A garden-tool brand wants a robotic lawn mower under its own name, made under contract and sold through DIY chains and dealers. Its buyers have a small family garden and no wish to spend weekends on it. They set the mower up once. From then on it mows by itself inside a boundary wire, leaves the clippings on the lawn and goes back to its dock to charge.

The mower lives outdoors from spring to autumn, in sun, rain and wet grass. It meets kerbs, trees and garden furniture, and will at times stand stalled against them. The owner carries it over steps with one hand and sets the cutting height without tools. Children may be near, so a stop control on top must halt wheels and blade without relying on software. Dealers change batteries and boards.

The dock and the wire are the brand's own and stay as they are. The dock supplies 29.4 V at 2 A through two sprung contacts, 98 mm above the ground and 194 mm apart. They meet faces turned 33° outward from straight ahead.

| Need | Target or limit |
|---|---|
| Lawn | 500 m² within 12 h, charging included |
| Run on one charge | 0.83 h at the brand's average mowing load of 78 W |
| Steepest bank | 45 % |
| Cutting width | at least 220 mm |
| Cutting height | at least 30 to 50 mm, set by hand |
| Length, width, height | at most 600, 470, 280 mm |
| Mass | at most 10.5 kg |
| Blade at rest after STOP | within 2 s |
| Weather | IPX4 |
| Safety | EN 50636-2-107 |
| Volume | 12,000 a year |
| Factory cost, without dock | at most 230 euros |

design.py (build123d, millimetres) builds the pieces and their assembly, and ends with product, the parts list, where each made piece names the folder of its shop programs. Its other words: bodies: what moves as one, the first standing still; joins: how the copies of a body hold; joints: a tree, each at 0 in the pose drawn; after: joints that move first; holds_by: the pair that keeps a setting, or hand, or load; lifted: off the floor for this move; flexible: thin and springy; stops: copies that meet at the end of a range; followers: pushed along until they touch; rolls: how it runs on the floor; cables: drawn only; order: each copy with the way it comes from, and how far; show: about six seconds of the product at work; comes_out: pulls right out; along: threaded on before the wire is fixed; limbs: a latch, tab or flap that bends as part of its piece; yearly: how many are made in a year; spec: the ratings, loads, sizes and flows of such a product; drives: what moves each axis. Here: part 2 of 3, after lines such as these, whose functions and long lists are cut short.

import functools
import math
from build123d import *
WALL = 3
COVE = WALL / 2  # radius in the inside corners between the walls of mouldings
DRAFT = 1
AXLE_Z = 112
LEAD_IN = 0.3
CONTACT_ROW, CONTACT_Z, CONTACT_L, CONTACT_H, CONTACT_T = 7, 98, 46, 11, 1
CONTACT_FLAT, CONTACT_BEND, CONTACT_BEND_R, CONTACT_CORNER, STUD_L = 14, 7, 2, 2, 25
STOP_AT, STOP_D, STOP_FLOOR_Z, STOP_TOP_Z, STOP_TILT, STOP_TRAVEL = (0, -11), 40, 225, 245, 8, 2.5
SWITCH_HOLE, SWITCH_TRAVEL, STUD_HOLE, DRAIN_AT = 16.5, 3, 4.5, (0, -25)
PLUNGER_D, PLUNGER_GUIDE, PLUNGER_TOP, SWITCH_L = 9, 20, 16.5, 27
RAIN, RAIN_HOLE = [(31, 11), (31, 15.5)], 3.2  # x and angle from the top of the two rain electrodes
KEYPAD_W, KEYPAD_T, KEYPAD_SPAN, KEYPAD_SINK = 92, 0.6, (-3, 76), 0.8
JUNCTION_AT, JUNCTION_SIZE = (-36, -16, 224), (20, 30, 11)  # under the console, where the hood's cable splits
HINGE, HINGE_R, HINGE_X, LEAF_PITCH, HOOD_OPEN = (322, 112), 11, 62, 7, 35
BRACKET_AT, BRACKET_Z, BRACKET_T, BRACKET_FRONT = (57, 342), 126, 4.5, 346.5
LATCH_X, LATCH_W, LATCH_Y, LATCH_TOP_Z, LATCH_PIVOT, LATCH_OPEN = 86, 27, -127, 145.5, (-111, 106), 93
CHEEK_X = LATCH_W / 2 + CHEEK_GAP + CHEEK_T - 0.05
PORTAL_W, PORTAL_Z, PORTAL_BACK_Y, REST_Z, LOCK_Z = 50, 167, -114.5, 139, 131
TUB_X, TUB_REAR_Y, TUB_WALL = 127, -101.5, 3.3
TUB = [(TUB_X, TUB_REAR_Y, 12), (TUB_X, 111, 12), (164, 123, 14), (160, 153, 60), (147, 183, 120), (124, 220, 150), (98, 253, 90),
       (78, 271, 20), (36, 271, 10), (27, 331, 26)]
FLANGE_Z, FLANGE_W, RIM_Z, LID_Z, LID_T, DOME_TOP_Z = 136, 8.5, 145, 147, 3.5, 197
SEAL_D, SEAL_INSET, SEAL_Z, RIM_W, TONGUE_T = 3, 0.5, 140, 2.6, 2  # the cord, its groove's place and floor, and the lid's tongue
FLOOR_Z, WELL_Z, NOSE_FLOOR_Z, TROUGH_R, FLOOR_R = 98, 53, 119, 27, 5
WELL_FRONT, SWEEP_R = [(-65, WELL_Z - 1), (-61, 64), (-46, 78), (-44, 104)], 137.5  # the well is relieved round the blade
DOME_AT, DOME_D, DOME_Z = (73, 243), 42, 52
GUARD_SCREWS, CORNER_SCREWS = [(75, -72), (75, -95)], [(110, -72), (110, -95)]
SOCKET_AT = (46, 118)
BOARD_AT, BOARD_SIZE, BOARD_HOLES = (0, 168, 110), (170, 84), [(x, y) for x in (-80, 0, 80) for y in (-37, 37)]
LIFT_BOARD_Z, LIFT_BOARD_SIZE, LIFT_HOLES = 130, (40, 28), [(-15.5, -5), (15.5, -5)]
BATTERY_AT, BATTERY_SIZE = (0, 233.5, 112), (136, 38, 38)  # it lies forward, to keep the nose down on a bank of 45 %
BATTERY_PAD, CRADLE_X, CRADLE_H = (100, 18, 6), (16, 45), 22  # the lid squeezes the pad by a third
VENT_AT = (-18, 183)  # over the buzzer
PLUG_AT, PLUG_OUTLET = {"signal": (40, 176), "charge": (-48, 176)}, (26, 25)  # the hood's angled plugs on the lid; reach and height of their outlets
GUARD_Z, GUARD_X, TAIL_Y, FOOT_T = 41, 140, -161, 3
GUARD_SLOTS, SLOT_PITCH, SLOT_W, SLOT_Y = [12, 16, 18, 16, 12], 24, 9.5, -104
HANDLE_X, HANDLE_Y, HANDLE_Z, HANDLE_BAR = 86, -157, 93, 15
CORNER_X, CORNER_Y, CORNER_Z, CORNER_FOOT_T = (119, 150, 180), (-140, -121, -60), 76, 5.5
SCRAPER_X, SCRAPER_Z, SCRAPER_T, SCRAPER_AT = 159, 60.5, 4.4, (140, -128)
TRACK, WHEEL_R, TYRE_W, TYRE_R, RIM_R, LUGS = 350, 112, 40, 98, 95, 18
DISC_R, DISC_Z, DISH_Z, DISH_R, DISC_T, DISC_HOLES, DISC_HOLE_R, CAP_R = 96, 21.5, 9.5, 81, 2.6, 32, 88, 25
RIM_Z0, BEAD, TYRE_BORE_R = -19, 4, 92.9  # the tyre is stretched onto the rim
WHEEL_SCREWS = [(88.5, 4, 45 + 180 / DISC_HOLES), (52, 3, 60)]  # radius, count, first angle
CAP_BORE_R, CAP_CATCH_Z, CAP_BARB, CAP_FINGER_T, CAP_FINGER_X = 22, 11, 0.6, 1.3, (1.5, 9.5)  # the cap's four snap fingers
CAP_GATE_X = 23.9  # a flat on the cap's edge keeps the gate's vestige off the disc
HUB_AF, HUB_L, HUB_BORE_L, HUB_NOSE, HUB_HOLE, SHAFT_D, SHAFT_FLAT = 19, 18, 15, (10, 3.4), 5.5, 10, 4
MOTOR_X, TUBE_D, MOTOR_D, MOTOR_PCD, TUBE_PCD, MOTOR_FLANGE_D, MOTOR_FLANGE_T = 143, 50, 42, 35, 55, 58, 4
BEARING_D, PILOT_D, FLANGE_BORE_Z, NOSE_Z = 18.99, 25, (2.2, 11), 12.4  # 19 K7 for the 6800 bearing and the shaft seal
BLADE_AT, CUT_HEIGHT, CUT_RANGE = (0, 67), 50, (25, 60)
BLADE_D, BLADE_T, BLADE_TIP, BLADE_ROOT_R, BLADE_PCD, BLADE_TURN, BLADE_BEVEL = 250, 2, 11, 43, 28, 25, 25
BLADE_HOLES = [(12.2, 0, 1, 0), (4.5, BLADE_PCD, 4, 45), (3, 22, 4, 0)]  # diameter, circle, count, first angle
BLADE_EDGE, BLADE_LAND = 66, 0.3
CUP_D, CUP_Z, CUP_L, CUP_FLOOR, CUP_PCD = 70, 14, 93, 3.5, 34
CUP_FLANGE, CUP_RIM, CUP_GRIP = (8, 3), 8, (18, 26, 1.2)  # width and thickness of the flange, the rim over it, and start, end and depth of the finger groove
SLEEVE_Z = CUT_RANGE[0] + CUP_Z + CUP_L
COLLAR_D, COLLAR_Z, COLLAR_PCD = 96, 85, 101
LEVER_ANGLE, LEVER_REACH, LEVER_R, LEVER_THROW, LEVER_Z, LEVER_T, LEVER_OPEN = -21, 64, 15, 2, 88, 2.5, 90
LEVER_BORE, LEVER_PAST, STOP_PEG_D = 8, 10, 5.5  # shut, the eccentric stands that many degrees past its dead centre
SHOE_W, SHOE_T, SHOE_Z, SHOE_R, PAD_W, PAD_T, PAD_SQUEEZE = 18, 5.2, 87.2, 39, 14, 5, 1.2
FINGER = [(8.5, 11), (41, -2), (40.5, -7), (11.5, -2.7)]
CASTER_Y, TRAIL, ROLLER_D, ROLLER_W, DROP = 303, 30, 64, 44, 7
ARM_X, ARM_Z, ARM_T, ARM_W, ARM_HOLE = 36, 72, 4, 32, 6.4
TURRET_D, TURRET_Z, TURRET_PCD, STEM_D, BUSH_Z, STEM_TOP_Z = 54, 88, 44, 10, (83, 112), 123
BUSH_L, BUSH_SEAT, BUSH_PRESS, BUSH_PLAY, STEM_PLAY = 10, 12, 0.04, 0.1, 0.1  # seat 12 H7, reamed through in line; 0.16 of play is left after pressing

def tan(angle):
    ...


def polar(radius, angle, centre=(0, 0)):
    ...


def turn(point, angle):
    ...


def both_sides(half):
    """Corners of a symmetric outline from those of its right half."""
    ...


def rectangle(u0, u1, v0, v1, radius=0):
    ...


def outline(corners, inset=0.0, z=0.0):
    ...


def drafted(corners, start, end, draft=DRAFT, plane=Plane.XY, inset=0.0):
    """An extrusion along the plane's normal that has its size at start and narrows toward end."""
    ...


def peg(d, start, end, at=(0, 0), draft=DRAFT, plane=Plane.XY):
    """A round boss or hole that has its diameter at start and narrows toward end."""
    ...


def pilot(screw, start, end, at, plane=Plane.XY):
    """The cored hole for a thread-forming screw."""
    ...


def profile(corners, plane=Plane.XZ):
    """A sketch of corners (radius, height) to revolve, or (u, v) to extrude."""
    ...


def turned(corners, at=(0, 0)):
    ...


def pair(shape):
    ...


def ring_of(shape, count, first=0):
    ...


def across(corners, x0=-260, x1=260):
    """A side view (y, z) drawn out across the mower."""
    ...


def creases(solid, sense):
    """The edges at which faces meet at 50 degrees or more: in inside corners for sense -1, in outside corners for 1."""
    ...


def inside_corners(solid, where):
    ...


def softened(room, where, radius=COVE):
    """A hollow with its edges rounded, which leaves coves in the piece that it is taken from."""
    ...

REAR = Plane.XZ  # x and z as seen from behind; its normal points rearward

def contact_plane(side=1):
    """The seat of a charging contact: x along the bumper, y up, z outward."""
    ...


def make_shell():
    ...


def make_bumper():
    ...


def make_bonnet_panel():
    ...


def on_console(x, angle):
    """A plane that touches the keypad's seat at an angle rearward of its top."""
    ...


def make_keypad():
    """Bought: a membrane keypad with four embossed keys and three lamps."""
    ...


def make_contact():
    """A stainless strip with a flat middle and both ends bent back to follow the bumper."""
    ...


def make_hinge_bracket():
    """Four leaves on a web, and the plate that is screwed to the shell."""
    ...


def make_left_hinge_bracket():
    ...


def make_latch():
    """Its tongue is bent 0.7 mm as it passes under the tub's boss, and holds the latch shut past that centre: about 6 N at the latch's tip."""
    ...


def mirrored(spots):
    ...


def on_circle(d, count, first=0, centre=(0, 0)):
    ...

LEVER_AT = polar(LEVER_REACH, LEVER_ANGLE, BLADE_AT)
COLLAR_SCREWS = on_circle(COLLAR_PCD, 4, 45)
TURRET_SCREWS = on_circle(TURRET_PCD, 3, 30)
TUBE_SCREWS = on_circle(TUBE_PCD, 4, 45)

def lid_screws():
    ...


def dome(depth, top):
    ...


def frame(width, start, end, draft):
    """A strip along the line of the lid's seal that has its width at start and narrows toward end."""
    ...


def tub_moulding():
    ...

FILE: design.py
def make_tub():
    with BuildPart() as tub:
        add(tub_moulding())
        add(pair(peg(5.2, HINGE_X - 12, HINGE_X + 12, HINGE, 0, Plane.YZ)) + pair(peg(4.2, LATCH_X - 22, LATCH_X + 22, LATCH_PIVOT, 0, Plane.YZ)), mode=Mode.SUBTRACT)
    return tub.part


def lid_dome(depth):
    """Room for the cutter motor and the key of its cup."""
    x, y = BLADE_AT
    room = drafted(rectangle(x - 50, x + 50, y - 50, y + 62, 44), LID_Z - depth, DOME_TOP_Z - depth, 3, inset=depth)
    return room.fillet(10 - depth, room.faces().sort_by(Axis.Z)[-1].edges())


def lid_hump(depth):
    """Room for the battery; its roof presses on the battery's pad."""
    (_, y, z), (half, deep, _) = BATTERY_AT, (size / 2 + 2 + LID_T for size in BATTERY_SIZE)
    top = z + BATTERY_SIZE[2] + BATTERY_PAD[2] * 2 / 3 + LID_T
    room = drafted(rectangle(-half, half, y - deep, y + deep, 8), LID_Z - depth, top - depth, 3, inset=depth)
    return room.fillet(5.5 - depth, room.faces().sort_by(Axis.Z)[-1].edges())


def make_lid():
    """Shuts the tub under the hood; its tongue squeezes the cord in the tub's groove by a third."""
    x, y = BLADE_AT
    with BuildPart() as lid:
        add(drafted(both_sides(TUB), LID_Z, LID_Z + LID_T, 0, inset=-FLANGE_W))
        add([lid_dome(0), lid_hump(0)])
        fillet(creases(lid.part, -1), COVE)
        add([lid_dome(LID_T), lid_hump(LID_T)], mode=Mode.SUBTRACT)
        add(frame(TONGUE_T, LID_Z, SEAL_Z + SEAL_D * 2 / 3, DRAFT))
        add(drafted(both_sides(TUB), LID_Z, LID_Z - 5, inset=3.8) - drafted(both_sides(TUB), LID_Z - 5, LID_Z, inset=5.6))
        add([drafted(rectangle(-w, w, v - 1, v + 1), LID_Z + 1, LID_Z - 5) for w, v in ((121.5, -35), (150, 150), (127, 205))])
        add(pair(drafted(rectangle(x + CUP_D / 2 + 1.5, x + 46.5, y - 1.2, y + 1.2), DOME_TOP_Z - 2, SLEEVE_Z + CUP_FLANGE[1] + CUT_RANGE[1] - CUT_RANGE[0], 0.5) & lid_dome(1)))
        with Locations(*lid_screws()):
            Cylinder(2, 400, mode=Mode.SUBTRACT)
        for d, spots in ((16.2, PLUG_AT.values()), (7, [VENT_AT])):
            with Locations(*spots):
                Cylinder(d / 2, 400, mode=Mode.SUBTRACT)
    return lid.part


def handle_underside():
    foot = WELL_Z - FOOT_T
    return [(HANDLE_Y - 20, HANDLE_Z - HANDLE_BAR + 1), (HANDLE_Y + 14, HANDLE_Z - HANDLE_BAR + 1, 30), (-111, foot, 6), (0, foot)]


def handle_loop(depth):
    """The loop as a solid, depth inside its faces; its ends lie in the back plate."""
    foot, wall = WELL_Z - FOOT_T, TUB_REAR_Y - 0.5
    outer = both_sides([(HANDLE_X, wall + depth / 2), (HANDLE_X, wall - 10, 20), (56, HANDLE_Y, 9), (0, HANDLE_Y - 4.5, 300)])
    inner = both_sides([(HANDLE_X - 19, wall + 9), (HANDLE_X - 19, wall - 7, 12), (47, HANDLE_Y + HANDLE_BAR + 1, 6), (0, HANDLE_Y + HANDLE_BAR - 3, 280)])
    loop = drafted(outer, foot - depth, HANDLE_Z + 1, inset=depth) - drafted(inner, HANDLE_Z + 2, foot - 5, inset=-depth - 0.8)
    return loop & drafted([(HANDLE_Y - 9, 30), (HANDLE_Y - 9, HANDLE_Z), (HANDLE_Y + 15, HANDLE_Z, 40), (wall + 6, 76), (wall + 6, 30)], -99, 99, 0, Plane.YZ, depth)


def make_handle():
    foot, wall = WELL_Z - FOOT_T, TUB_REAR_Y + 1.3
    with BuildPart() as handle:
        add(handle_loop(0))
        add(across([*handle_underside(), (0, 20), (HANDLE_Y - 20, 20)]), mode=Mode.SUBTRACT)
        plate = drafted(rectangle(-HANDLE_X - 1, HANDLE_X + 1, wall - 4.4, wall), foot, 83)
        add(plate.fillet(4, plate.faces().sort_by(Axis.Z)[-1].edges().sort_by(SortBy.LENGTH)[:2]))
        add(drafted(rectangle(-HANDLE_X, HANDLE_X, wall - 2, -66), foot, WELL_Z, 0) - peg(2 * SWEEP_R + 1, foot, WELL_Z, BLADE_AT, 0))  # the foot under the tub
        fillet(inside_corners(handle.part, lambda p: p.Y > wall - 5 and abs(p.X) < HANDLE_X - 2), COVE)
        add(softened(handle_loop(WALL), lambda p: p.Z > foot), mode=Mode.SUBTRACT)
        with Locations(*mirrored(GUARD_SCREWS)):
            Cylinder(2.3, 2 * WELL_Z + 1, mode=Mode.SUBTRACT)
    return handle.part


def make_guard():
    top = WELL_Z - FOOT_T
    with BuildPart() as guard:
        with BuildSketch(Plane.XY.offset(GUARD_Z)):
            with BuildLine():
                Polyline((36, -66), (100, -66), (GUARD_X, -75), (GUARD_X, -113))
                ThreePointArc((GUARD_X, -113), (0, TAIL_Y), (-GUARD_X, -113))
                Polyline((-GUARD_X, -113), (-GUARD_X, -75), (-100, -66), (-36, -66))
                ThreePointArc((-36, -66), (0, -70.5), (36, -66))
            make_face()
            fillet(vertices().filter_by(lambda v: abs(v.X) > 99), 4)
            for k, length in enumerate(GUARD_SLOTS):
                with Locations(((k - 2) * SLOT_PITCH, SLOT_Y - length / 2)):
                    SlotOverall(length, SLOT_W, rotation=90, mode=Mode.SUBTRACT)
        extrude(amount=WALL)
        fillet(faces().sort_by(Axis.Z)[0].outer_wire().edges(), 1.5)
        add(drafted(rectangle(-99, 99, -83, -80.8), GUARD_Z + 1, top))
        add([peg(12.6, GUARD_Z + 1, top, at, 3) for at in mirrored(GUARD_SCREWS)])
        add([peg(8.8, GUARD_Z, top - 4, at) for at in mirrored(GUARD_SCREWS)], mode=Mode.SUBTRACT)
        with Locations(*mirrored(GUARD_SCREWS)):
            Cylinder(2.3, 200, mode=Mode.SUBTRACT)
    return guard.part


def corner_body(depth):
    (x0, x1, x2), (y0, y1, y2), foot = CORNER_X, CORNER_Y, WELL_Z - FOOT_T
    plan = [(x0, y0, 6), (x2 - 14, y0, 14), (x2 + 4, y1, 3), (x1, y1, 3), (x1, y2 - 2, 7), (TUB_X - 0.5, y2, 3), (TUB_X - 0.5, TUB_REAR_Y + 7, 5),
            (x0, TUB_REAR_Y - 0.5, 4)]
    if depth:  # the hollow's corners stay round
        plan = [(x, y, r if (x, y) == (x1, y1) else max(r, depth + 2.2)) for x, y, r in plan]
    body = drafted(plan, foot - depth, CORNER_Z + 5, inset=depth)
    body -= drafted([(x0 - 9, CORNER_Z), (x2 - 16, CORNER_Z, 30), (x2 + 9, CORNER_Z - 8), (x2 + 9, 90), (x0 - 9, 90)], 50, 150, 0, REAR, -depth)
    return body if depth else body.fillet(2, [e for e in body.edges() if min(v.Z for v in e.vertices()) > SCRAPER_Z and
                                              any(abs(f.normal_at().Z) < 0.1 for f in body.faces() if e in f.edges())])


def scraper_slot(length=30):
    return drafted(rectangle(-150, CORNER_Y[1] + 4, SCRAPER_Z, SCRAPER_Z + SCRAPER_T), SCRAPER_X, SCRAPER_X + length, -0.5, Plane.YZ, -0.04)


def corner_blend():
    """The cove in which a corner piece runs up to the tub's corner."""
    r = TUB[0][2]
    cove = profile([(r + 0.9, CORNER_Z - 0.5), (r + 8, CORNER_Z - 0.5), (r + 8, CORNER_Z + 0.6), (r + 2.5, CORNER_Z + 1, 4.5), (r + 2.2, CORNER_Z + 6), (r + 1, CORNER_Z + 6)])
    return Pos(TUB_X - r, TUB_REAR_Y + r) * Solid.revolve(cove, 62, Axis((0, 0, 0), (0, 0, -1))).fuse(Solid.extrude(cove, (0, 22, 0)))


def corner_chin():
    """What lies under a corner piece's tip, which is rounded below as it is above."""
    (x0, _, x2), foot = CORNER_X, WELL_Z - FOOT_T
    return drafted([(x0 + 20, foot), (x2 - 16, foot, 30), (x2 + 9, foot + 8), (x2 + 9, 30), (x0 + 20, 30)], 110, 150, 0, REAR)


def make_corner():
    foot = WELL_Z - FOOT_T
    with BuildPart() as corner:
        add([corner_body(0), corner_blend()])
        add([drafted(rectangle(100, TUB_X + 2, -100.6, -66), foot, z, draft) for z, draft in ((WELL_Z, 0), (WELL_Z - CORNER_FOOT_T, DRAFT))])  # the foot under the tub
        add([softened(corner_body(WALL), lambda p: p.Z > SCRAPER_Z), corner_chin(), *(peg(8.4, foot, foot - 5, at, -DRAFT) for at in CORNER_SCREWS)], mode=Mode.SUBTRACT)
        add(peg(8.6, CORNER_Z - 1, SCRAPER_Z + SCRAPER_T, SCRAPER_AT))
        add([scraper_slot(), pilot(4.2, SCRAPER_Z, CORNER_Z - 1.6, SCRAPER_AT), *(peg(4.6, 40, WELL_Z + 1, at, 0) for at in CORNER_SCREWS)], mode=Mode.SUBTRACT)
    return corner.part


def make_left_corner():
    with BuildPart() as corner:
        add(make_corner())
        mirror(about=Plane.YZ, mode=Mode.REPLACE)
    return corner.part


def make_scraper():
    """Clears the tyre; the left one is the same piece turned over."""
    (x, y), y0, x0 = SCRAPER_AT, CORNER_Y[0] + 0.4, SCRAPER_X + 0.3
    plan = [(x - 6, y - 3.5, 2), (x0, y - 8), (x0, y0), (168, y0, 14), (194, -102, 1), (191, -100, 1), (177, -110, 14), (x0, -112, 2), (x0, y + 3.5), (x - 6, y + 3.5, 2)]
    with BuildPart() as scraper:
        add([drafted(plan, 0, way * SCRAPER_T / 2, 0) for way in (1, -1)])
        with Locations(SCRAPER_AT):
            Cylinder(2.2, 10, mode=Mode.SUBTRACT)
    return scraper.part


def board_blank(size, holes):
    with BuildPart() as board:
        with BuildSketch():
            Rectangle(*size)
            with Locations(*holes):
                Circle(1.6, mode=Mode.SUBTRACT)
        extrude(amount=1.6)
    return board.part


def make_main_board():
    return board_blank(BOARD_SIZE, BOARD_HOLES)


def make_lift_board():
    return board_blank(LIFT_BOARD_SIZE, LIFT_HOLES)


# ---------------------------------------------------------------- wheels
def wheel_screws(ring):
    radius, count, first = WHEEL_SCREWS[ring]
    return on_circle(2 * radius, count, first)


def make_tyre():
    """Each lug is a four-pointed star: a rib across the tread, and a shorter, higher one along it."""
    half, crown = TYRE_W / 2, TYRE_R + 2.5
    quarter = [(13.5, 1.4, 0.8), (2.2, 3, 3), (1.3, half + 1)]
    star = both_sides([(u, -v, *r) for u, v, *r in quarter[::-1]] + quarter)
    outside = [(WHEEL_R - 7, half - 0.2, 1), (WHEEL_R - 3.5, 7, 10), (WHEEL_R, 2.5, 2)]
    lug = drafted(star, TYRE_R - 3, WHEEL_R + 1, 0, Plane.YZ) & turned([(TYRE_R - 1, half - 0.2), *outside, *((r, -z, f) for r, z, f in outside[::-1]), (TYRE_R - 1, 0.2 - half)])
    with BuildPart() as tyre:
        revolve(profile([(TYRE_BORE_R, -half), (TYRE_R, -half), (crown + 0.8, 0, 60), (TYRE_R, half), (TYRE_BORE_R, half),
                         (TYRE_BORE_R, BEAD / 2), (RIM_R - 8, BEAD / 2), (RIM_R - 8, -BEAD / 2), (TYRE_BORE_R, -BEAD / 2)]), Axis.Z)
        add([peg(9.4, -3, 3, at, 0) for at in wheel_screws(0)], mode=Mode.SUBTRACT)
        add(ring_of(lug, LUGS, 90 / LUGS))
    return tyre.part


def hexagon(across_flats):
    return on_circle(across_flats / math.cos(math.pi / 6), 6)


def hub_outside():
    """The wheel hub's hexagon and nose."""
    return drafted([(x, y, 1) for x, y in hexagon(HUB_AF)], 0, HUB_L, 0) + peg(HUB_NOSE[0], HUB_L, HUB_L + HUB_NOSE[1], draft=0)


def make_rim():
    """The wheel's black inner half, moulded over its hub."""
    web, top, hub_end = RIM_Z0 + WALL, -BEAD / 2 + 0.2, RIM_Z0 + HUB_L
    with BuildPart() as rim:
        revolve(profile([(0, RIM_Z0), (RIM_R, RIM_Z0), (RIM_R - 0.2, top), (RIM_R - 2.9, top), (RIM_R - 3.2, web, 1), (0, web)]), Axis.Z)
        add(drafted(hexagon(HUB_AF + 7), web - 1, hub_end + HUB_NOSE[1]))
        add(ring_of(drafted(rectangle(11, RIM_R - 2, -1.1, 1.1), web - 1, top - 3, 0.5), 6, 30))
        add([peg(9, web - 1, -BEAD / 2, at) for at in wheel_screws(0) + wheel_screws(1)])
        add([peg(4.5, RIM_Z0, 0, at, -0.5) for at in wheel_screws(0) + wheel_screws(1)], mode=Mode.SUBTRACT)
        add(Pos(0, 0, RIM_Z0) * hub_outside(), mode=Mode.SUBTRACT)
    return rim.part


def disc_body(depth):
    """The grey disc as a solid, depth under its face: a flat ring, a dish, and three pocketed spokes."""
    face, floor, slope = DISC_Z - depth, DISH_Z - depth, 22
    side = depth * (1 - math.sin(math.radians(slope))) / math.cos(math.radians(slope))
    arm = [(76, -17, 7), (76, 17, 7), (*polar(25.5, 60), 22)]
    spokes = [(*turn((u, v), k * 120), r) for k in range(3) for u, v, r in arm]
    body = turned([(0, BEAD / 2 - 0.2 - depth), (RIM_R - 0.2 - depth, BEAD / 2 - 0.2 - depth), (RIM_R - depth - (0.6 if depth else 0), face, depth / 2), (DISH_R + side / 2, face, 2),
                   (DISH_R - 9 + side / 2, floor, 2), (0, floor)])
    pocket = drafted([(31, -13.5, 5), (71, -11.5, 5), (71, 11.5, 5), (31, 13.5, 5)], face + 0.5, face - 8, slope, inset=-side)
    star = drafted(spokes, face - 0.4, floor - 1, -slope, inset=side)
    if not depth:
        star = star.fillet(1.8, star.faces().sort_by(Axis.Z)[-1].edges())
    return (body + star).cut(*ring_of(pocket, 3))


def make_disc():
    with BuildPart() as disc:
        add(disc_body(0))
        fillet(creases(disc.part, -1), DISC_T / 2)
        add(softened(disc_body(DISC_T), lambda p: p.Z > DISC_Z - DISC_T - 0.5, DISC_T / 2), mode=Mode.SUBTRACT)
        add(turned([(RIM_R - 1, DISC_Z - 1.4), (DISC_R, DISC_Z - 1.4), (DISC_R, DISC_Z), (RIM_R - 1, DISC_Z)]))
        add([peg(8.4, DISC_Z - 1, -BEAD / 2, at) for at in wheel_screws(0)] + [peg(8.4, DISH_Z - 1, -BEAD / 2, at) for at in wheel_screws(1)])
        add([pilot(4.2, -BEAD / 2, DISC_Z - 2.5, at) for at in wheel_screws(0)], mode=Mode.SUBTRACT)
        add([pilot(4.2, -BEAD / 2, DISH_Z - 1.8, at) for at in wheel_screws(1)], mode=Mode.SUBTRACT)
        add([peg(3, DISC_Z - 4, DISC_Z + 1, at, 0) for at in on_circle(2 * DISC_HOLE_R, DISC_HOLES)], mode=Mode.SUBTRACT)
        add(peg(2 * CAP_BORE_R + 3.6, DISC_Z - 2, CAP_CATCH_Z, draft=0.5))  # the collar that the cap's fingers catch
        add([peg(2 * CAP_BORE_R, CAP_CATCH_Z, DISC_Z + 1, draft=0.5), peg(2 * CAP_R - 0.6, DISC_Z - 1.6, DISC_Z + 1, draft=0)], mode=Mode.SUBTRACT)
    return disc.part


def cap_notch():
    """A screwdriver passes through it, under the cap."""
    return drafted(rectangle(-CAP_R - 1, 2.6 - CAP_BORE_R, -4.5, 4.5, 0.8), DISC_Z - 1.7, DISC_Z + 5, -DRAFT)


def make_cap():
    """Four fingers with barbs at 45 degrees: about 25 N to press on, and 30 N to lever off at the notch."""
    r, seat, out = CAP_R - 0.6, DISC_Z - 1.6, CAP_BORE_R - 0.2
    crest, z = CAP_BORE_R + CAP_BARB - 0.1, CAP_CATCH_Z + 0.18
    barb = [(out, z), (crest, z + out - crest), (crest, z - 1.2), (out - 0.4, z - 4.2), (out - CAP_FINGER_T + 0.15, z - 4.2)]
    skirt = turned([(out, seat + 1), *barb, (out - CAP_FINGER_T - 0.1, seat + 1)])
    with BuildPart() as cap:
        revolve(profile([(0, seat + 4.6), (r / 2, seat + 4.6, 60), (r, seat + 1.8), (r, seat), (out - 2, seat), (out - 2.3, seat + 0.8), (r / 2, seat + 2.6, 58), (0, seat + 2.6)]), Axis.Z)
        add([finger for side in pair(drafted(rectangle(*CAP_FINGER_X, -r, r), seat + 1, 0)) for finger in (skirt & side).solids()])
        add([cap_notch(), drafted(rectangle(CAP_GATE_X, CAP_R + 1, -9, 9), seat, DISC_Z + 5, -DRAFT)], mode=Mode.SUBTRACT)
    return cap.part


def flatted(d, start, end, flat):
    """A shaft or hole with a flat at that distance from its axis."""
    return peg(d, start, end, draft=0) - drafted(rectangle(flat, d, -d, d), start, end, 0)


def hub_bore():
    return flatted(SHAFT_D + 0.05, 0, HUB_BORE_L, SHAFT_FLAT + 0.03) + peg(HUB_HOLE, 0, HUB_L + HUB_NOSE[1], draft=0)


def make_wheel_hub():
    """Carries the torque from the shaft's flat to the rim. The wheel's screw clamps its nose and floor on the shaft's end, metal on metal."""
    with BuildPart() as hub:
        add(hub_outside())
        add(hub_bore(), mode=Mode.SUBTRACT)
    return hub.part


def motor_flange_casting(stock):
    """Holds the gearmotor, the wheel's bearing and the shaft seal; z = 0 lies on the tub's tube."""
    t, bore, spigot = MOTOR_FLANGE_T, BEARING_D / 2 - stock, PILOT_D / 2 - stock
    slope, (step, floor) = stock / 2, (z - stock for z in FLANGE_BORE_Z)
    with BuildPart() as flange:
        revolve(profile([(spigot + slope, 0), (22.3, 0), (22.4, 1.2), (24.4, 1.2), (24.5, 0), (MOTOR_FLANGE_D / 2, 0), (MOTOR_FLANGE_D / 2 - 0.15, t), (13, t, 0.8),
                         (12.7, NOSE_Z, 0.8), (7, NOSE_Z), (7.1, floor), (bore - slope, floor), (bore + slope, step), (spigot, step)]), Axis.Z)
        if not stock:
            chamfer([e for e in edges().filter_by(GeomType.CIRCLE) if any(math.dist((e.radius, e.arc_center.Z), mouth) < 0.01 for mouth in ((bore, step), (spigot, 0)))], LEAD_IN)
        add([peg(9, 0, t, at, 2) - peg(2 * 24.6, 0, t, draft=0) for at in TUBE_SCREWS])
        add([peg(4, 0, t, at, -2) for at in TUBE_SCREWS] + [peg(4.4, 0, t, at, -2) for at in on_circle(MOTOR_PCD, 4)], mode=Mode.SUBTRACT)
    return flange.part


def make_motor_flange():
    return motor_flange_casting(0)


# ---------------------------------------------------------------- cutter
def blade_corners():
    tip = math.sqrt((BLADE_D / 2) ** 2 - (BLADE_TIP / 2) ** 2)
    arm = [(tip, -BLADE_TIP / 2, 1.2), (tip, BLADE_TIP / 2, 1.2), (*polar(BLADE_ROOT_R, 45), 24)]
    return [(*turn((u, v), k * 90), r) for k in range(4) for u, v, r in arm]


def blade_edges():
    """The eight cutting edges, from beyond the tip to where the bevel runs out of the metal."""
    corners, edges = [Vector(c[:2]) for c in blade_corners()], []
    for k in range(0, 12, 3):
        for tip, root, hand in ((corners[k], corners[k - 1], 1), (corners[k + 1], corners[k + 2], -1)):
            way = (tip - root).normalized()
            out = way.cross(Vector(0, 0, hand))
            edges.append((hand, [tip + way * 3, tip - way * BLADE_EDGE, tip - way * (BLADE_EDGE + 10) + out * 4.5], out))
    return edges


def make_blade():
    with BuildPart() as blade:
        with BuildSketch():
            add(Face(outline(blade_corners())))
            for d, *circle in BLADE_HOLES:
                with Locations(*on_circle(*circle)):
                    Circle(d / 2, mode=Mode.SUBTRACT)
        extrude(amount=BLADE_T)
        for _, edge, out in blade_edges():
            plan = [(p.X, p.Y) for p in (*edge, edge[2] + out, edge[0] + out * 5.5)]
            add(drafted(plan, BLADE_LAND - 0.2, BLADE_T + 0.2, BLADE_BEVEL - 90, inset=0.2 / tan(BLADE_BEVEL)), mode=Mode.SUBTRACT)
    return blade.part


BLADE_HUB = [(6, 0.4), (6, BLADE_T), (20.5, BLADE_T), (21, BLADE_T + 0.5), (21, 9.5), (20.5, 10), (8, 10), (8, 14.5)]  # radius, z
SPINDLE_D, SPINDLE_END, SET_SCREW_Z = 8, 5, 6.5
HUB_DRILL, HUB_DRILL_Z, CENTRE_HOLE, COUNTERSINK_D = 7.8, 4.2, 4.5, 9  # the countersink takes an ISO 10642 M4

def make_blade_hub():
    """A centre screw draws it against the spindle's shoulder; the set screw on the flat carries the torque."""
    low, high, r, drill, hole = BLADE_HUB[0][1], BLADE_HUB[-1][1], SPINDLE_D / 2, HUB_DRILL / 2, CENTRE_HOLE / 2
    bore = [(r, high), (r, HUB_DRILL_Z + 0.5), (drill, HUB_DRILL_Z + 0.5), (drill, HUB_DRILL_Z), (hole, HUB_DRILL_Z - (drill - hole) * tan(20)),
            (hole, low + COUNTERSINK_D / 2 - hole), (COUNTERSINK_D / 2, low)]
    with BuildPart() as hub:
        revolve(profile(BLADE_HUB + bore), Axis.Z)
        ends = faces().filter_by(Axis.Z).sort_by(Axis.Z)
        chamfer([ends[0].outer_wire().edge(), *ends[-1].edges()], LEAD_IN)
        with PolarLocations(BLADE_PCD / 2, 4, 45):
            Cylinder(2, 40, mode=Mode.SUBTRACT)
        add(peg(4, 0, 22, (0, SET_SCREW_Z), 0, Plane.YZ), mode=Mode.SUBTRACT)
    return hub.part


def cup_room():
    return peg(CUP_D - 5.4, CUP_Z + CUP_L + CUP_FLANGE[1] + CUP_RIM, CUP_Z + CUP_FLOOR, draft=0.6)


def cup_guide():
    """The turned face (radius, z) on which the O-ring slides, from its lead-in past the finger groove to the flange."""
    r, (start, end, deep) = CUP_D / 2, CUP_GRIP
    return [(r - 1, CUP_Z), (r, CUP_Z + 2.5), (r, start), (r - deep, start + 3), (r - deep, end - 2), (r, end), (r, CUP_Z + CUP_L)]


def cup_moulding(stock):
    """Carries the cutter motor up and down; the lip under it and the hub make a labyrinth. With stock, the guide has draft and is still to be turned."""
    r, top, (wide, thick) = CUP_D / 2, CUP_Z + CUP_L, CUP_FLANGE
    guide = [(r + stock, CUP_Z), (r + stock + CUP_L * tan(0.6), top)] if stock else cup_guide()
    with BuildPart() as cup:
        revolve(profile([(0, CUP_Z), (21.8, CUP_Z), (22.2, 9), (24.2, 9), (24.6, CUP_Z), *guide, (r + wide, top), (r + wide - 0.1, top + thick), (r + 0.1, top + thick),
                         (r, top + thick + CUP_RIM), (0, top + thick + CUP_RIM)]), Axis.Z)
        add([cup_room(), peg(22.1, CUP_Z, top, draft=0), *(peg(4.5, CUP_Z, CUP_Z + 5, at, 0) for at in on_circle(CUP_PCD, 4, 45))], mode=Mode.SUBTRACT)
        add(turned(rectangle(22.8, 25.4, CUP_Z + CUP_FLOOR - 1.55, CUP_Z + CUP_FLOOR)), mode=Mode.SUBTRACT)  # for an O-ring 46 x 2 round the motor's screws
        add(drafted(rectangle(-2, 2, r + 1.6, r + 10), top - 1, top + 4, 0), mode=Mode.SUBTRACT)  # runs on the tub's key
    return cup.part


def make_cup():
    return cup_moulding(0)


COLLAR_BORE = CUP_D + 0.3
COLLAR_GLAND = CUP_D + 4  # groove for the cup's O-ring
SHOE_BACK = LEVER_REACH - LEVER_R - polar(LEVER_THROW, LEVER_PAST)[0]


def shoe_tunnel(end):
    """The clamp shoe's way through the collar, along x."""
    return drafted(rectangle(-SHOE_W / 2 - 0.15, SHOE_W / 2 + 0.15, SHOE_Z - 0.1, SHOE_Z + SHOE_T + 0.1), CUP_D / 2 - 3, end, -0.5, Plane.YZ)


def make_collar():
    """Guides and seals the cup under the floor, and guides the clamp shoe. Its bore is closest at the lower edge, which scrapes the cup clean.

    Its grooves take O-rings 78 x 2 and 69.5 x 2.5; the second is greased and squeezed by 20 %, and by 12 % where the clamp pushes the cup away. The cup slides with about 45 N.
    """
    bore, gland, r, top = COLLAR_BORE / 2, COLLAR_GLAND / 2, COLLAR_D / 2, FLOOR_Z
    with BuildPart() as collar:
        revolve(profile([(bore, COLLAR_Z), (bore + 3, COLLAR_Z), (bore + 3.3, top - 5.5), (bore + 4.6, top - 4), (r - 3.2, top - 4), (r - 2.9, COLLAR_Z + 3), (r - 0.2, COLLAR_Z + 3, 1),
                         (r, top), (41.4, top), (41.4, top - 1.55), (38.8, top - 1.55), (38.8, top), (gland, top), (gland, top - 3.2), (bore + 0.1 + LEAD_IN, top - 3.2), (bore + 0.1, top - 3.2 - LEAD_IN)]), Axis.Z)
        add([peg(10.5, top, top - 4, at) - peg(2 * r - 5, top - 5, top, draft=0) for at in COLLAR_SCREWS])
        add([peg(4.6, top - 5, top, at, 0) for at in COLLAR_SCREWS] + [peg(9, COLLAR_Z, top - 4, at) for at in COLLAR_SCREWS], mode=Mode.SUBTRACT)
        add(drafted(rectangle(bore + 0.6, SHOE_BACK - 0.6, -SHOE_W / 2 - 2.6, SHOE_W / 2 + 2.6), top - 3.5, COLLAR_Z).rotate(Axis.Z, LEVER_ANGLE))
        add(shoe_tunnel(r + 4).rotate(Axis.Z, LEVER_ANGLE), mode=Mode.SUBTRACT)
        trough = peg(2 * TROUGH_R + 2, -60, 60, (-BLADE_AT[1], AXLE_Z), 0, Plane.YZ)
        add(trough, mode=Mode.SUBTRACT)
    return collar.part


def make_clamp_shoe():
    """The lever's eccentric pushes it, with its pad, against the cup."""
    with BuildPart() as shoe:
        with BuildSketch():
            add(Face(outline(rectangle(CUP_D / 2, SHOE_BACK, -SHOE_W / 2, SHOE_W / 2))))
            Circle(SHOE_R, mode=Mode.SUBTRACT)
            fillet(vertices(), 0.6)
        extrude(amount=SHOE_T)
    return shoe.part


def make_clamp_pad():
    """Rubber of 70 Shore A, squeezed by 15 % once the play of lever and cup is taken up: about 100 N on the cup. It then fills 84 % of the tunnel."""
    with BuildPart() as pad:
        with BuildSketch():
            Circle(SHOE_R)
            Circle(CUP_D / 2 - PAD_SQUEEZE, mode=Mode.SUBTRACT)
            Rectangle(CUP_D, PAD_W, align=(Align.MIN, Align.CENTER), mode=Mode.INTERSECT)
        extrude(amount=PAD_T)
    return pad.part


def lever_outline():
    with BuildSketch() as lever:
        with Locations(polar(LEVER_THROW, LEVER_ANGLE + 180 - LEVER_PAST)):
            Circle(LEVER_R)
        Polygon((0, 0), *FINGER[::-1], align=None)
        fillet(vertices().filter_by(lambda v: v.X > 8), 1.5)
    return lever.face()


def make_height_lever():
    with BuildPart() as lever:
        extrude(lever_outline(), LEVER_T, dir=(0, 0, 1))
        Cylinder(LEVER_BORE / 2, 10, mode=Mode.SUBTRACT)
    return lever.part


# ---------------------------------------------------------------- caster
def carrier_moulding(stock):
    """Shuts the caster's turret and holds the stem's two bushes; stock is what drill and reamer take off."""
    (low, high), r, mouth = BUSH_Z, BUSH_SEAT / 2, LEAD_IN + stock
    with BuildPart() as carrier:
        revolve(profile([(r - stock, low + mouth), (r + LEAD_IN, low), (9, low), (9.2, TURRET_Z - 3), (TURRET_D / 2, TURRET_Z - 3, 1), (TURRET_D / 2, TURRET_Z), (9, TURRET_Z, 1), (8.6, high),
                         (r + LEAD_IN, high), (r - stock, high - mouth), (r - 2 * stock, high - BUSH_L)]), Axis.Z)
        add(ring_of(drafted(rectangle(7, 23.3, -1.1, 1.1), TURRET_Z, high - 8, 0.5), 3, 90))
        add([peg(4, low, high, at, 0) for at in TURRET_SCREWS], mode=Mode.SUBTRACT)
    return carrier.part


def make_carrier():
    return carrier_moulding(0)


CLIP_Z, STEM_R = BUSH_Z[1] + 1 + DROP, (STEM_D - STEM_PLAY) / 2
STEM = [(7.5, ARM_Z + ARM_T), (8, ARM_Z + ARM_T + 0.5), (8, BUSH_Z[0] - 1), (STEM_R, BUSH_Z[0] - 1), (STEM_R, STEM_TOP_Z - 0.5), (STEM_R - 0.5, STEM_TOP_Z)]
STEM_GROOVE = (7, CLIP_Z, 1)  # diameter, start and width, for a DIN 6799 clip, size 7
THREAD_D, THREAD_CORE, THREAD_L, CORE_L = 6, 5, 10, 14  # the blind M6 in stem and axle


def clip_groove(d, start, width):
    return turned(rectangle(d / 2, d, start, start + width))


def tapped_hole():
    """From z = 0: thread, core and the drill's point."""
    r, core = THREAD_D / 2, THREAD_CORE / 2
    return turned([(0, 0), (r, 0), (r, THREAD_L), (core, THREAD_L), (core, CORE_L), (0, CORE_L + core / tan(59))])


def make_stem():
    foot = ARM_Z + ARM_T
    with BuildPart() as stem:
        revolve(profile([(0, foot), *STEM, (0, STEM_TOP_Z)]), Axis.Z)
        add(clip_groove(*STEM_GROOVE), mode=Mode.SUBTRACT)
        add(Pos(0, 0, foot) * tapped_hole(), mode=Mode.SUBTRACT)
    return stem.part


ARM_TOP = [(ARM_X - ARM_T, -ARM_W / 2), (-11, -ARM_W / 2, 8), (-11, ARM_W / 2, 8), (ARM_X - ARM_T, ARM_W / 2)]
ARM_SIDE = [(ARM_W / 2, ARM_Z - ARM_T), (ARM_W / 2, 55, 10), (-TRAIL + 2, 9, 15), (-TRAIL - 22, 30, 14), (-ARM_W / 2, 61, 6), (-ARM_W / 2, ARM_Z - ARM_T)]


def make_caster_arm():
    with BuildPart() as arm:
        add(drafted(ARM_TOP, ARM_Z, ARM_Z + ARM_T, 0))
        add(across(ARM_SIDE, ARM_X, ARM_X + ARM_T))
        revolve(profile(rectangle(-ARM_W / 2, ARM_W / 2, ARM_Z, ARM_Z + ARM_T), Plane.YZ.offset(ARM_X - ARM_T)), Axis((ARM_X - ARM_T, 0, ARM_Z - ARM_T), (0, 1, 0)), 90)
        add([peg(ARM_HOLE, ARM_Z, 90, draft=0), peg(ARM_HOLE, ARM_X, 50, (-TRAIL, ROLLER_D / 2), 0, Plane.YZ)], mode=Mode.SUBTRACT)
    return arm.part


ROLLER_SEATS = (-19, 12)  # where the two 608 bearings begin along the axle
ROLLER_WEB = 2.4  # between hub and tread, with coves of half its thickness
AXLE_D, ROLLER_BORE = 7.99, 21.91  # the bearings slide on the axle and are pressed into the roller
AXLE = [(AXLE_D / 2 - 0.5, -23), (AXLE_D / 2, -22.5), (AXLE_D / 2, ROLLER_SEATS[1] + 7), (6, ROLLER_SEATS[1] + 7), (6, ARM_X - 0.5), (5.5, ARM_X)]
AXLE_GROOVE = (7.6, ROLLER_SEATS[0] - 0.9, 0.9)  # for a DIN 471 circlip 8 x 0.8, which goes on along the axle, inside the roller's hub


def make_stub_axle():
    with BuildPart() as axle:
        revolve(profile([(0, AXLE[0][1]), *AXLE, (0, ARM_X)]), Axis.Z)
        add(clip_groove(*AXLE_GROOVE), mode=Mode.SUBTRACT)
        add(Pos(0, 0, ARM_X) * Rot(180, 0, 0) * tapped_hole(), mode=Mode.SUBTRACT)
    return axle.part


def roller_moulding(stock):
    """The bearing seats are bored after moulding; stock is what that takes off."""
    r, half, (a, b), seat, web = ROLLER_D / 2, ROLLER_W / 2, ROLLER_SEATS, ROLLER_BORE / 2, ROLLER_WEB / 2
    with BuildPart() as roller:
        revolve(profile([(11.4, -half), (14, -half), (14.2, -web, web), (r - 4.5, -web, web), (r - 4.2, -half), (r - 2.2, -half, 1.2), (r + 0.55, 0, 70), (r - 2.2, half, 1.2), (r - 4.2, half),
                         (r - 4.5, web, web), (14.2, web, web), (13.8, ARM_X - 1), (11.4, ARM_X - 1), (seat + 0.2, b + 8), (seat - stock / 2, b + 7), (seat - stock, b), (10, b), (9.85, 0),
                         (10, a + 7), (seat - stock, a + 7), (seat - stock / 2, a)]), Axis.Z)
    return roller.part


def make_roller():
    return roller_moulding(0)


# ---------------------------------------------------------------- bought parts
def revolved(corners):
    with BuildPart() as part:
        revolve(profile(corners), Axis.Z)
    return part.part


def ring(bore, outside, start, end):
    return revolved(rectangle(bore / 2, outside / 2, start, end))


def recessed(body, size, top, depth, corners=6):
    with BuildPart() as screw:
        add(body)
        with BuildSketch(Plane.XY.offset(top)):
            RegularPolygon(size / 2, corners, major_radius=False)
        extrude(amount=-depth, mode=Mode.SUBTRACT)
    return screw.part


def tapping_screw(d, length):
    head, high = 0.95 * d, 0.83 * d
    body = revolved([(0, -length), (0.1 * d, -length), (d / 2, 0.8 * d - length), (d / 2, 0), (head, 0), (head, 0.48 * d), (0.62 * d, high), (0, high)])
    return recessed(body, 0.6 * d, high, 0.45 * d)


def machine_screw(d, length, head, high, crown):
    body = revolved([(0, -length), (0.38 * d, -length), (d / 2, 0.12 * d - length), (d / 2, 0), (head / 2, 0), (head / 2, high * crown),
                     (head * (0.2 + crown * 0.28), high), (0, high)])
    return recessed(body, 0.62 * d, high, 0.55 * high)


def button_screw(d, length):
    return machine_screw(d, length, {3: 5.7, 4: 7.6, 5: 9.5, 6: 10.5}[d], 0.55 * d, 0.3)


def countersunk_screw(d, length):
    head = 1.12 * d
    return recessed(revolved([(0, -length), (0.4 * d, -length), (d / 2, 0.1 * d - length), (d / 2, d / 2 - head), (head, 0), (0, 0)]), 0.62 * d, 0, 0.44 * d)


def nut(d, flats, high):
    with BuildPart() as part:
        with BuildSketch():
            RegularPolygon(flats / 2, 6, major_radius=False)
            Circle(d / 2, mode=Mode.SUBTRACT)
        extrude(amount=high)
    return part.part


def o_ring(bore, cord):
    with BuildPart() as part:
        Torus((bore + cord) / 2, cord / 2)
    return part.part


def e_clip(groove, outside, thick):
    with BuildPart() as clip:
        add(ring(groove, outside, 0, thick))
        add(drafted(rectangle(0, outside, -0.42 * groove, 0.42 * groove), 0, thick, 0), mode=Mode.SUBTRACT)
    return clip.part


def circlip(groove, thick, wide, lug, eye):
    """A ring for a shaft, with two lugs for the pliers."""
    r = groove / 2
    with BuildPart() as clip:
        add(ring(groove, groove + 2 * wide, 0, thick))
        add(drafted(rectangle(r, r + lug, -lug, lug, eye), 0, thick, 0))
        add(drafted(rectangle(0, groove + lug, -thick / 2, thick / 2), 0, thick, 0), mode=Mode.SUBTRACT)
        add([peg(eye, 0, thick, (r + lug / 2, side * lug / 2), 0) for side in (1, -1)], mode=Mode.SUBTRACT)
    return clip.part


def make_gearmotor():
    """Planetary gearbox, brushed motor and Hall encoder; z = 0 is the mounting face."""
    r = MOTOR_D / 2
    with BuildPart() as motor:
        revolve(profile([(SHAFT_D / 2 + 0.03, 1.5), (8.4, 1.5), (8.4, 2), (PILOT_D / 2 - 0.02, 2), (PILOT_D / 2 - 0.02, 0), (r, 0), (r, -48), (r - 1, -48), (r - 1, -112), (r - 4, -112), (r - 4, -124),
                         (0, -124), (0, -16.1), (7.1, -16.1), (7.1, -11.9), (SHAFT_D / 2 + 0.03, -11.9)]), Axis.Z)
        add([peg(4, 0, -8, at, 0) for at in on_circle(MOTOR_PCD, 4)], mode=Mode.SUBTRACT)
    return motor.part


HUB_START = TRACK / 2 + RIM_Z0 - MOTOR_X
SHAFT_END, WHEEL_SEAT = HUB_START + HUB_BORE_L, RIM_Z0 + HUB_L + HUB_NOSE[1]


def make_gearmotor_shaft():
    with BuildPart() as shaft:
        add([peg(14, -16, -12, draft=0), peg(SHAFT_D, -12, HUB_START - 1, draft=0), flatted(SHAFT_D, HUB_START - 1, SHAFT_END, SHAFT_FLAT)])
        add(peg(5, SHAFT_END, SHAFT_END - 12, draft=0), mode=Mode.SUBTRACT)
    return shaft.part


MOTOR_FACE = CUP_Z + CUP_FLOOR
MOTOR_TOP = MOTOR_FACE + 96


def make_cutter_motor():
    """Brushed motor, 60 across, on two sealed ball bearings."""
    z = MOTOR_FACE
    with BuildPart() as motor:
        revolve(profile([(5.05, z - 2), (11, z - 2), (11, z), (30, z), (30, MOTOR_TOP, 2), (0, MOTOR_TOP), (0, z + 70.1), (20.1, z + 70.1), (20.1, z + 14.9), (5.05, z + 14.9)]), Axis.Z)
        add([peg(4, z, z + 8, at, 0) for at in on_circle(CUP_PCD, 4, 45)], mode=Mode.SUBTRACT)
    return motor.part


def make_cutter_rotor():
    z, shoulder = MOTOR_FACE, BLADE_HUB[-1][1]
    with BuildPart() as rotor:
        add([peg(40, z + 15, z + 70, draft=0), peg(10, shoulder, z + 15, draft=0), flatted(SPINDLE_D, SPINDLE_END, shoulder, 3.4)])
        add(peg(4, SPINDLE_END, SPINDLE_END + 10, draft=0), mode=Mode.SUBTRACT)
    return rotor.part


def make_battery():
    """Seven 18650 cells and their protection board in a sleeve."""
    with BuildPart() as pack:
        Box(*BATTERY_SIZE, align=(Align.CENTER, Align.CENTER, Align.MIN))
        fillet(edges().filter_by(Axis.X), 8)
    return pack.part


def make_battery_pad():
    with BuildPart() as pad:
        Box(*BATTERY_PAD, align=(Align.CENTER, Align.CENTER, Align.MIN))
    return pad.part


def make_stop_switch():
    """Sealed push switch for a 40 mm mushroom head, whose long guide bears a blow on the head's rim; z = 0 is the panel's face."""
    bore, end = PLUNGER_D / 2 + 0.05, 2 - PLUNGER_GUIDE
    return revolved([(bore, 2), (10, 2), (10, 0), (8, 0), (8, -SWITCH_L), (0, -SWITCH_L), (0, end - 2 - SWITCH_TRAVEL), (6.05, end - 2 - SWITCH_TRAVEL), (6.05, end), (bore, end)])


def make_stop_plunger():
    end = 2 - PLUNGER_GUIDE
    return revolved([(0, end - 2), (6, end - 2), (6, end), (PLUNGER_D / 2, end), (PLUNGER_D / 2, PLUNGER_TOP), (0, PLUNGER_TOP)])


def make_socket():
    """Round service socket; z = 0 is the wall's outer face."""
    return revolved([(0, -10), (7, -10), (7, 0), (10.5, 0), (10.5, 13), (7.5, 13), (7.5, 19), (0, 19)])


def make_socket_cap():
    return revolved([(7, 13), (9.5, 13), (9.5, 21.5, 1), (2.5, 21.5), (2.5, 24, 0.8), (0, 24), (0, 19), (7, 19)])


def make_coil():
    """Boundary-wire coil on a ferrite rod, as one piece with the resin that pots it in its dome."""
    with BuildPart() as coil:
        add(dome(TUB_WALL + 0.1, 125).translate((-DOME_AT[0], -DOME_AT[1])))
        split(bisect_by=Plane.XY.offset(DOME_Z + 28), keep=Keep.BOTTOM)
    return coil.part


def make_bush():
    """Flanged plain bush, 10 x 12 x 10, for a seat of 12 H7; drawn as sold, with its allowance for pressing."""
    bore, outside = (STEM_D + BUSH_PLAY) / 2, (BUSH_SEAT + BUSH_PRESS) / 2
    return revolved([(bore, 1), (9, 1), (9, 0), (outside, 0), (outside, 1 - BUSH_L), (bore, 1 - BUSH_L)])


def make_hood_socket():
    """M12 panel socket with its leads; z = 0 is the lid's face."""
    with BuildPart() as socket:
        revolve(profile([(0, -9), (8, -9), (8, 0), (6, 0), (6, 13.5), (0, 13.5)]), Axis.Z)
        add(nut(8, 19, 3.5))
    return socket.part


def make_hood_plug():
    """Angled M12 plug, moulded onto its cable, with its outlet along x."""
    reach, high = PLUG_OUTLET
    with BuildPart() as plug:
        revolve(profile([(6, 5.5), (7.5, 5.5), (7.5, high + 7, 3), (0, high + 7), (0, 13.5), (6, 13.5)]), Axis.Z)
        add(peg(11, 0, reach, (0, high), 0, Plane.YZ))
    return plug.part


def make_stud():
    """Self-clinching stud M4 x 25, drawn with the ribbed collar that bites into the sheet and without its flush head."""
    return revolved([(0, 0), (2.04, 0), (2.04, CONTACT_T), (2, CONTACT_T), (2, STUD_L), (0, STUD_L)])


def make_junction():
    """Potted end of the hood's cable, with a sealed socket for the keypad's tail and leads for the stop switch and the rain electrodes."""
    with BuildPart() as junction:
        Box(*JUNCTION_SIZE, align=(Align.CENTER, Align.CENTER, Align.MAX))
        fillet(edges().filter_by(Axis.Z), 2)
        Cylinder(1.6, 3 * JUNCTION_SIZE[2], mode=Mode.SUBTRACT)
    return junction.part


def make_seal():
    """Closed-cell EPDM sponge cord, laid in the tub's groove with its ends bonded; drawn as sold, midway between the groove's floor and the lid's tongue."""
    path = outline(both_sides(TUB), SEAL_INSET, SEAL_Z + SEAL_D / 3)
    with BuildPart() as seal:
        with BuildSketch(Plane(path @ 0, z_dir=path % 0)):
            Circle(SEAL_D / 2)
        sweep(path=path)
    return seal.part


# ---------------------------------------------------------------- assembly
def facing(origin, normal, x_dir=None):
    return Plane(origin, x_dir=x_dir, z_dir=normal).location


def down(x, y, z):
    """The place of a screw that goes in from below."""
    return facing((x, y, z), (0, 0, -1), (1, 0, 0))


SIDES = (1, -1)
WHEELS = [facing((side * TRACK / 2, 0, AXLE_Z), (side, 0, 0), (0, 0, -1)) for side in SIDES]
DRIVES = [facing((side * MOTOR_X, 0, AXLE_Z), (side, 0, 0), (0, 0, -1)) for side in SIDES]
CUTTER = Pos(*BLADE_AT, CUT_HEIGHT)
SPINDLE = CUTTER * Rot(0, 0, BLADE_TURN)
CASTER = Pos(0, CASTER_Y, 0)
ROLLER = facing((0, CASTER_Y - TRAIL, ROLLER_D / 2), (1, 0, 0), (0, 0, -1))
STOP = Pos(*STOP_AT, STOP_FLOOR_Z)
SOCKET = facing((SOCKET_AT[0], TUB_REAR_Y + (FLANGE_Z - SOCKET_AT[1]) * tan(DRAFT), SOCKET_AT[1]), (0, -1, -tan(DRAFT)), (1, 0, 0))
CONTACTS = [contact_plane(side).location for side in SIDES]
CLAMP = Pos(*BLADE_AT, SHOE_Z) * Rot(0, 0, LEVER_ANGLE)
ELECTRODES = [on_console(*at).location for at in RAIN]
STUD_GRIP, SPACER_L = 7.45, 8  # through bumper and shell; the ring terminal is clamped between spacer and nut, with no plastic in that joint
TERMINAL_Z = -STUD_GRIP - 0.8 - SPACER_L
UNDER_KEYPAD = KEYPAD_SINK - WALL - 0.02
LID_TOP = LID_Z + LID_T
LEAF_X = 1.5 * LEAF_PITCH + 1.6

if __name__ == "__main__":
    tyre, rim, disc, cap, hub, flange, latch, scraper, contact = (make() for make in (
        make_tyre, make_rim, make_disc, make_cap, make_wheel_hub, make_motor_flange, make_latch, make_scraper, make_contact))
    gearmotor, shaft, coil, bush, hood_socket, hood_plug = make_gearmotor(), make_gearmotor_shaft(), make_coil(), make_bush(), make_hood_socket(), make_hood_plug()
    board_screw, lid_screw, flange_screw = tapping_screw(2.9, 9.5), tapping_screw(3.5, 13), tapping_screw(3.5, 16)
    short_screw, guard_screw, rim_screw, spoke_screw = (tapping_screw(4.2, length) for length in (13, 19, 32, 25))
    motor_screw, blade_screw, hub_screw, caster_screw = button_screw(4, 10), button_screw(4, 8), button_screw(5, 16), button_screw(6, 12)
    latch_pin, hinge_bolt, spacer, socket_nut = button_screw(4, 45), machine_screw(5, 35, 8.5, 5, 0.9), nut(4, 7, SPACER_L), nut(16, 19, 5)
    washer, wide_washer, hub_washer, sealing_washer = ring(4.3, 9, 0, 0.8), ring(4.3, 12, 0, 1), ring(5.3, 15, 0, 1.2), ring(4.5, 7, 0, 1)
    inner_608, inner_6800, outer_6800 = ring(8, 12.5, 0, 7), ring(10, 12.9, 0, 5), ring(13, 19, 0, 5)
    outer_608 = ring(19.2, 22, 0, 7) + ring(12.6, 19.2, 0.3, 6.7)  # with its seals, which lie below the rings' faces
    shaft_seal, flange_ring, stud, insert, panel_nut = ring(10, 19, 0, 4), o_ring(45, 1.5), make_stud(), ring(4, 5, -8, 0), nut(16, 19, 3)
    m3_nut, m4_nut, m5_nut, electrode, terminal = nut(3, 5.5, 4), nut(4, 7, 5), nut(5, 8, 6.2), button_screw(3, 10), ring(3.2, 5.5, 0, 0.5)
    assembly = Compound(children=[
        Location() * make_tub(),  # Tub-1
        Location() * make_seal(),  # Seal-1
        Location() * make_lid(),  # Lid-1
        *[Pos(*at, LID_TOP) * lid_screw for at in lid_screws()],  # Lid screw
        Pos(*PLUG_AT["signal"], LID_TOP) * hood_socket,  # Hood socket-1
        Pos(*PLUG_AT["charge"], LID_TOP) * hood_socket,  # Charging socket-1
        *[down(*at, LID_Z) * socket_nut for at in PLUG_AT.values()],  # Hood socket nut
        Pos(*PLUG_AT["signal"], LID_TOP) * Rot(0, 0, 90) * hood_plug,  # Hood plug-1
        Pos(*PLUG_AT["charge"], LID_TOP) * Rot(0, 0, 90) * hood_plug,  # Charging plug-1
        Pos(*VENT_AT, LID_TOP) * peg(12, 0, 0.4, draft=0),  # Vent-1
        Pos(*BOARD_AT) * make_main_board(),  # Main board-1
        Pos(0, CASTER_Y, LIFT_BOARD_Z) * make_lift_board(),  # Lift board-1
        *[Pos(x, BOARD_AT[1] + y, BOARD_AT[2] + 1.6) * board_screw for x, y in BOARD_HOLES],  # Board screw
        *[Pos(x, CASTER_Y + y, LIFT_BOARD_Z + 1.6) * board_screw for x, y in LIFT_HOLES],  # Board screw
        Pos(*BATTERY_AT) * make_battery(),  # Battery-1
        Pos(*BATTERY_AT[:2], BATTERY_AT[2] + BATTERY_SIZE[2]) * make_battery_pad(),  # Battery pad-1
        *[Pos(*at) * coil for at in mirrored([DOME_AT])],  # Coil
        SOCKET * make_socket(),  # Socket-1
        SOCKET * Pos(0, 0, -TUB_WALL - 3) * nut(14, 17, 3),  # Socket nut-1
        SOCKET * make_socket_cap(),  # Socket cap-1
        Location() * make_handle(),  # Handle-1
        Location() * make_guard(),  # Guard-1
        *[down(*at, WELL_Z - FOOT_T - 4) * guard_screw for at in mirrored(GUARD_SCREWS)],  # Guard screw
        Location() * make_corner(),  # Right corner-1
        Location() * make_left_corner(),  # Left corner-1
        *[down(*at, WELL_Z - FOOT_T) * short_screw for at in mirrored(CORNER_SCREWS)],  # Corner screw
        *[Pos(0, 0, SCRAPER_Z + SCRAPER_T / 2) * Rot(0, angle, 0) * scraper for angle in (0, 180)],  # Scraper
        *[down(*at, SCRAPER_Z) * short_screw for at in mirrored([SCRAPER_AT])],  # Scraper screw
        *[place * flange for place in DRIVES],  # Motor flange
        *[place * gearmotor for place in DRIVES],  # Gearmotor
        *[place * shaft for place in DRIVES],  # Gearmotor shaft
        *[place * Pos(*at, MOTOR_FLANGE_T) * sealing_washer for place in DRIVES for at in on_circle(MOTOR_PCD, 4)],  # Sealing washer
        *[place * Pos(*at, MOTOR_FLANGE_T + 1) * motor_screw for place in DRIVES for at in on_circle(MOTOR_PCD, 4)],  # Motor screw
        *[place * Pos(*at, MOTOR_FLANGE_T) * flange_screw for place in DRIVES for at in TUBE_SCREWS],  # Flange screw
        *[place * Pos(0, 0, 0.6) * flange_ring for place in DRIVES],  # Flange O-ring
        *[place * Pos(0, 0, 2) * inner_6800 for place in DRIVES],  # Wheel bearing inner
        *[place * Pos(0, 0, 2) * outer_6800 for place in DRIVES],  # Wheel bearing outer
        *[place * Pos(0, 0, 7) * shaft_seal for place in DRIVES],  # Shaft seal
        *[place * Pos(0, 0, RIM_Z0) * hub for place in WHEELS],  # Wheel hub
        *[place * rim for place in WHEELS],  # Rim
        *[place * tyre for place in WHEELS],  # Tyre
        *[place * disc for place in WHEELS],  # Wheel disc
        *[place * cap for place in WHEELS],  # Hub cap
        *[place * down(*at, RIM_Z0) * rim_screw for place in WHEELS for at in wheel_screws(0)],  # Rim screw
        *[place * down(*at, RIM_Z0) * spoke_screw for place in WHEELS for at in wheel_screws(1)],  # Spoke screw
        *[place * Pos(0, 0, WHEEL_SEAT) * hub_washer for place in WHEELS],  # Wheel washer
        *[place * Pos(0, 0, WHEEL_SEAT + 1.2) * hub_screw for place in WHEELS],  # Wheel screw
        Pos(*BLADE_AT) * make_collar(),  # Collar-1
        *[down(BLADE_AT[0] + x, BLADE_AT[1] + y, FLOOR_Z - 4) * short_screw for x, y in COLLAR_SCREWS],  # Collar screw
        Pos(*BLADE_AT, FLOOR_Z - 1.6) * o_ring(69.5, 2.5),  # Cup O-ring-1
        Pos(*BLADE_AT, FLOOR_Z - 0.8) * o_ring(78, 2),  # Collar O-ring-1
        CLAMP * make_clamp_shoe(),  # Clamp shoe-1
        CLAMP * Pos(0, 0, (SHOE_T - PAD_T) / 2) * make_clamp_pad(),  # Clamp pad-1
        Pos(*LEVER_AT, LEVER_Z) * make_height_lever(),  # Height lever-1
        down(*LEVER_AT, LEVER_Z - 0.2) * wide_washer,  # Lever washer-1
        down(*LEVER_AT, LEVER_Z - 1.2) * flange_screw,  # Lever screw-1
        CUTTER * make_cup(),  # Cutter cup-1
        CUTTER * Pos(0, 0, MOTOR_FACE - 0.8) * o_ring(46, 2),  # Motor O-ring-1
        CUTTER * make_cutter_motor(),  # Cutter motor-1
        *[CUTTER * down(*at, CUP_Z) * motor_screw for at in on_circle(CUP_PCD, 4, 45)],  # Motor screw
        SPINDLE * make_cutter_rotor(),  # Cutter rotor-1
        SPINDLE * make_blade_hub(),  # Blade hub-1
        SPINDLE * facing((3.4, 0, SET_SCREW_Z), (1, 0, 0)) * Pos(0, 0, 16) * recessed(peg(4, -16, 0, draft=0), 2, 0, 2),  # Set screw-1
        SPINDLE * down(0, 0, BLADE_HUB[0][1]) * countersunk_screw(4, 12),  # Centre screw-1
        SPINDLE * make_blade(),  # Blade-1
        *[SPINDLE * down(*at, 0) * blade_screw for at in on_circle(BLADE_PCD, 4, 45)],  # Blade screw
        CASTER * make_carrier(),  # Caster carrier-1
        *[CASTER * down(*at, TURRET_Z - 3) * flange_screw for at in TURRET_SCREWS],  # Carrier screw
        *[CASTER * place * bush for place in (down(0, 0, BUSH_Z[0]), Pos(0, 0, BUSH_Z[1]))],  # Caster bush
        CASTER * make_stem(),  # Caster stem-1
        CASTER * Pos(0, 0, CLIP_Z) * e_clip(7, 14, 0.9),  # Stem clip-1
        CASTER * Pos(0, 0, STEM_TOP_Z) * peg(6, 0, 1.5, draft=0),  # Magnet-1
        CASTER * make_caster_arm(),  # Caster arm-1
        CASTER * down(0, 0, ARM_Z) * caster_screw,  # Caster screw-1
        ROLLER * Pos(0, 0, ARM_X + ARM_T) * caster_screw,  # Caster screw-2
        ROLLER * make_stub_axle(),  # Stub axle-1
        ROLLER * Pos(0, 0, ROLLER_SEATS[0] - 0.8) * circlip(AXLE_GROOVE[0], 0.8, 1.5, 3.2, 1.2),  # Axle clip-1
        *[ROLLER * Pos(0, 0, z) * inner_608 for z in ROLLER_SEATS],  # Roller bearing inner
        *[ROLLER * Pos(0, 0, z) * outer_608 for z in ROLLER_SEATS],  # Roller bearing outer
        ROLLER * make_roller(),  # Roller-1
        *[Pos(side * LATCH_X) * latch for side in SIDES],  # Latch
        *[facing((side * LATCH_X + CHEEK_X, *LATCH_PIVOT), (1, 0, 0)) * latch_pin for side in SIDES],  # Latch pin
        *[facing((side * LATCH_X - CHEEK_X, *LATCH_PIVOT), (-1, 0, 0), (0, 1, 0)) * m4_nut for side in SIDES],  # Latch nut
        *[facing((side * LATCH_X, LATCH_Y + 6, LOCK_Z), (0, -1, 0)) * insert for side in SIDES],  # Lock insert
        *[facing((side * LATCH_X, LATCH_Y + 3, LOCK_Z), (0, -1, 0)) * motor_screw for side in SIDES],  # Lock screw
        Location() * make_hinge_bracket(),  # Right hinge bracket-1
        Location() * make_left_hinge_bracket(),  # Left hinge bracket-1
        *[facing((side * (HINGE_X + LEAF_X), *HINGE), (side, 0, 0)) * hinge_bolt for side in SIDES],  # Hinge bolt
        *[facing((side * (HINGE_X - LEAF_X), *HINGE), (-side, 0, 0)) * m5_nut for side in SIDES],  # Hinge nut
        *[down(*at, BRACKET_Z - BRACKET_T) * washer for at in mirrored([BRACKET_AT])],  # Bracket washer
        *[down(*at, BRACKET_Z - BRACKET_T - 0.8) * guard_screw for at in mirrored([BRACKET_AT])],  # Bracket screw
        Location() * make_shell(),  # Shell-1

        Location() * make_bumper(),  # Bumper-1
        Location() * make_bonnet_panel(),  # Bonnet panel-1
        Location() * make_keypad(),  # Keypad-1
        *[place * Pos(0, 0, KEYPAD_T) * electrode for place in ELECTRODES],  # Rain electrode
        *[place * down(0, 0, UNDER_KEYPAD) * terminal for place in ELECTRODES],  # Electrode terminal
        *[place * down(0, 0, UNDER_KEYPAD - 0.5) * m3_nut for place in ELECTRODES],  # Electrode nut
        Pos(*JUNCTION_AT) * make_junction(),  # Junction-1
        down(*JUNCTION_AT[:2], JUNCTION_AT[2] - JUNCTION_SIZE[2]) * tapping_screw(2.9, 19),  # Junction screw-1
        STOP * make_stop_switch(),  # Stop switch-1
        STOP * make_stop_plunger(),  # Stop plunger-1
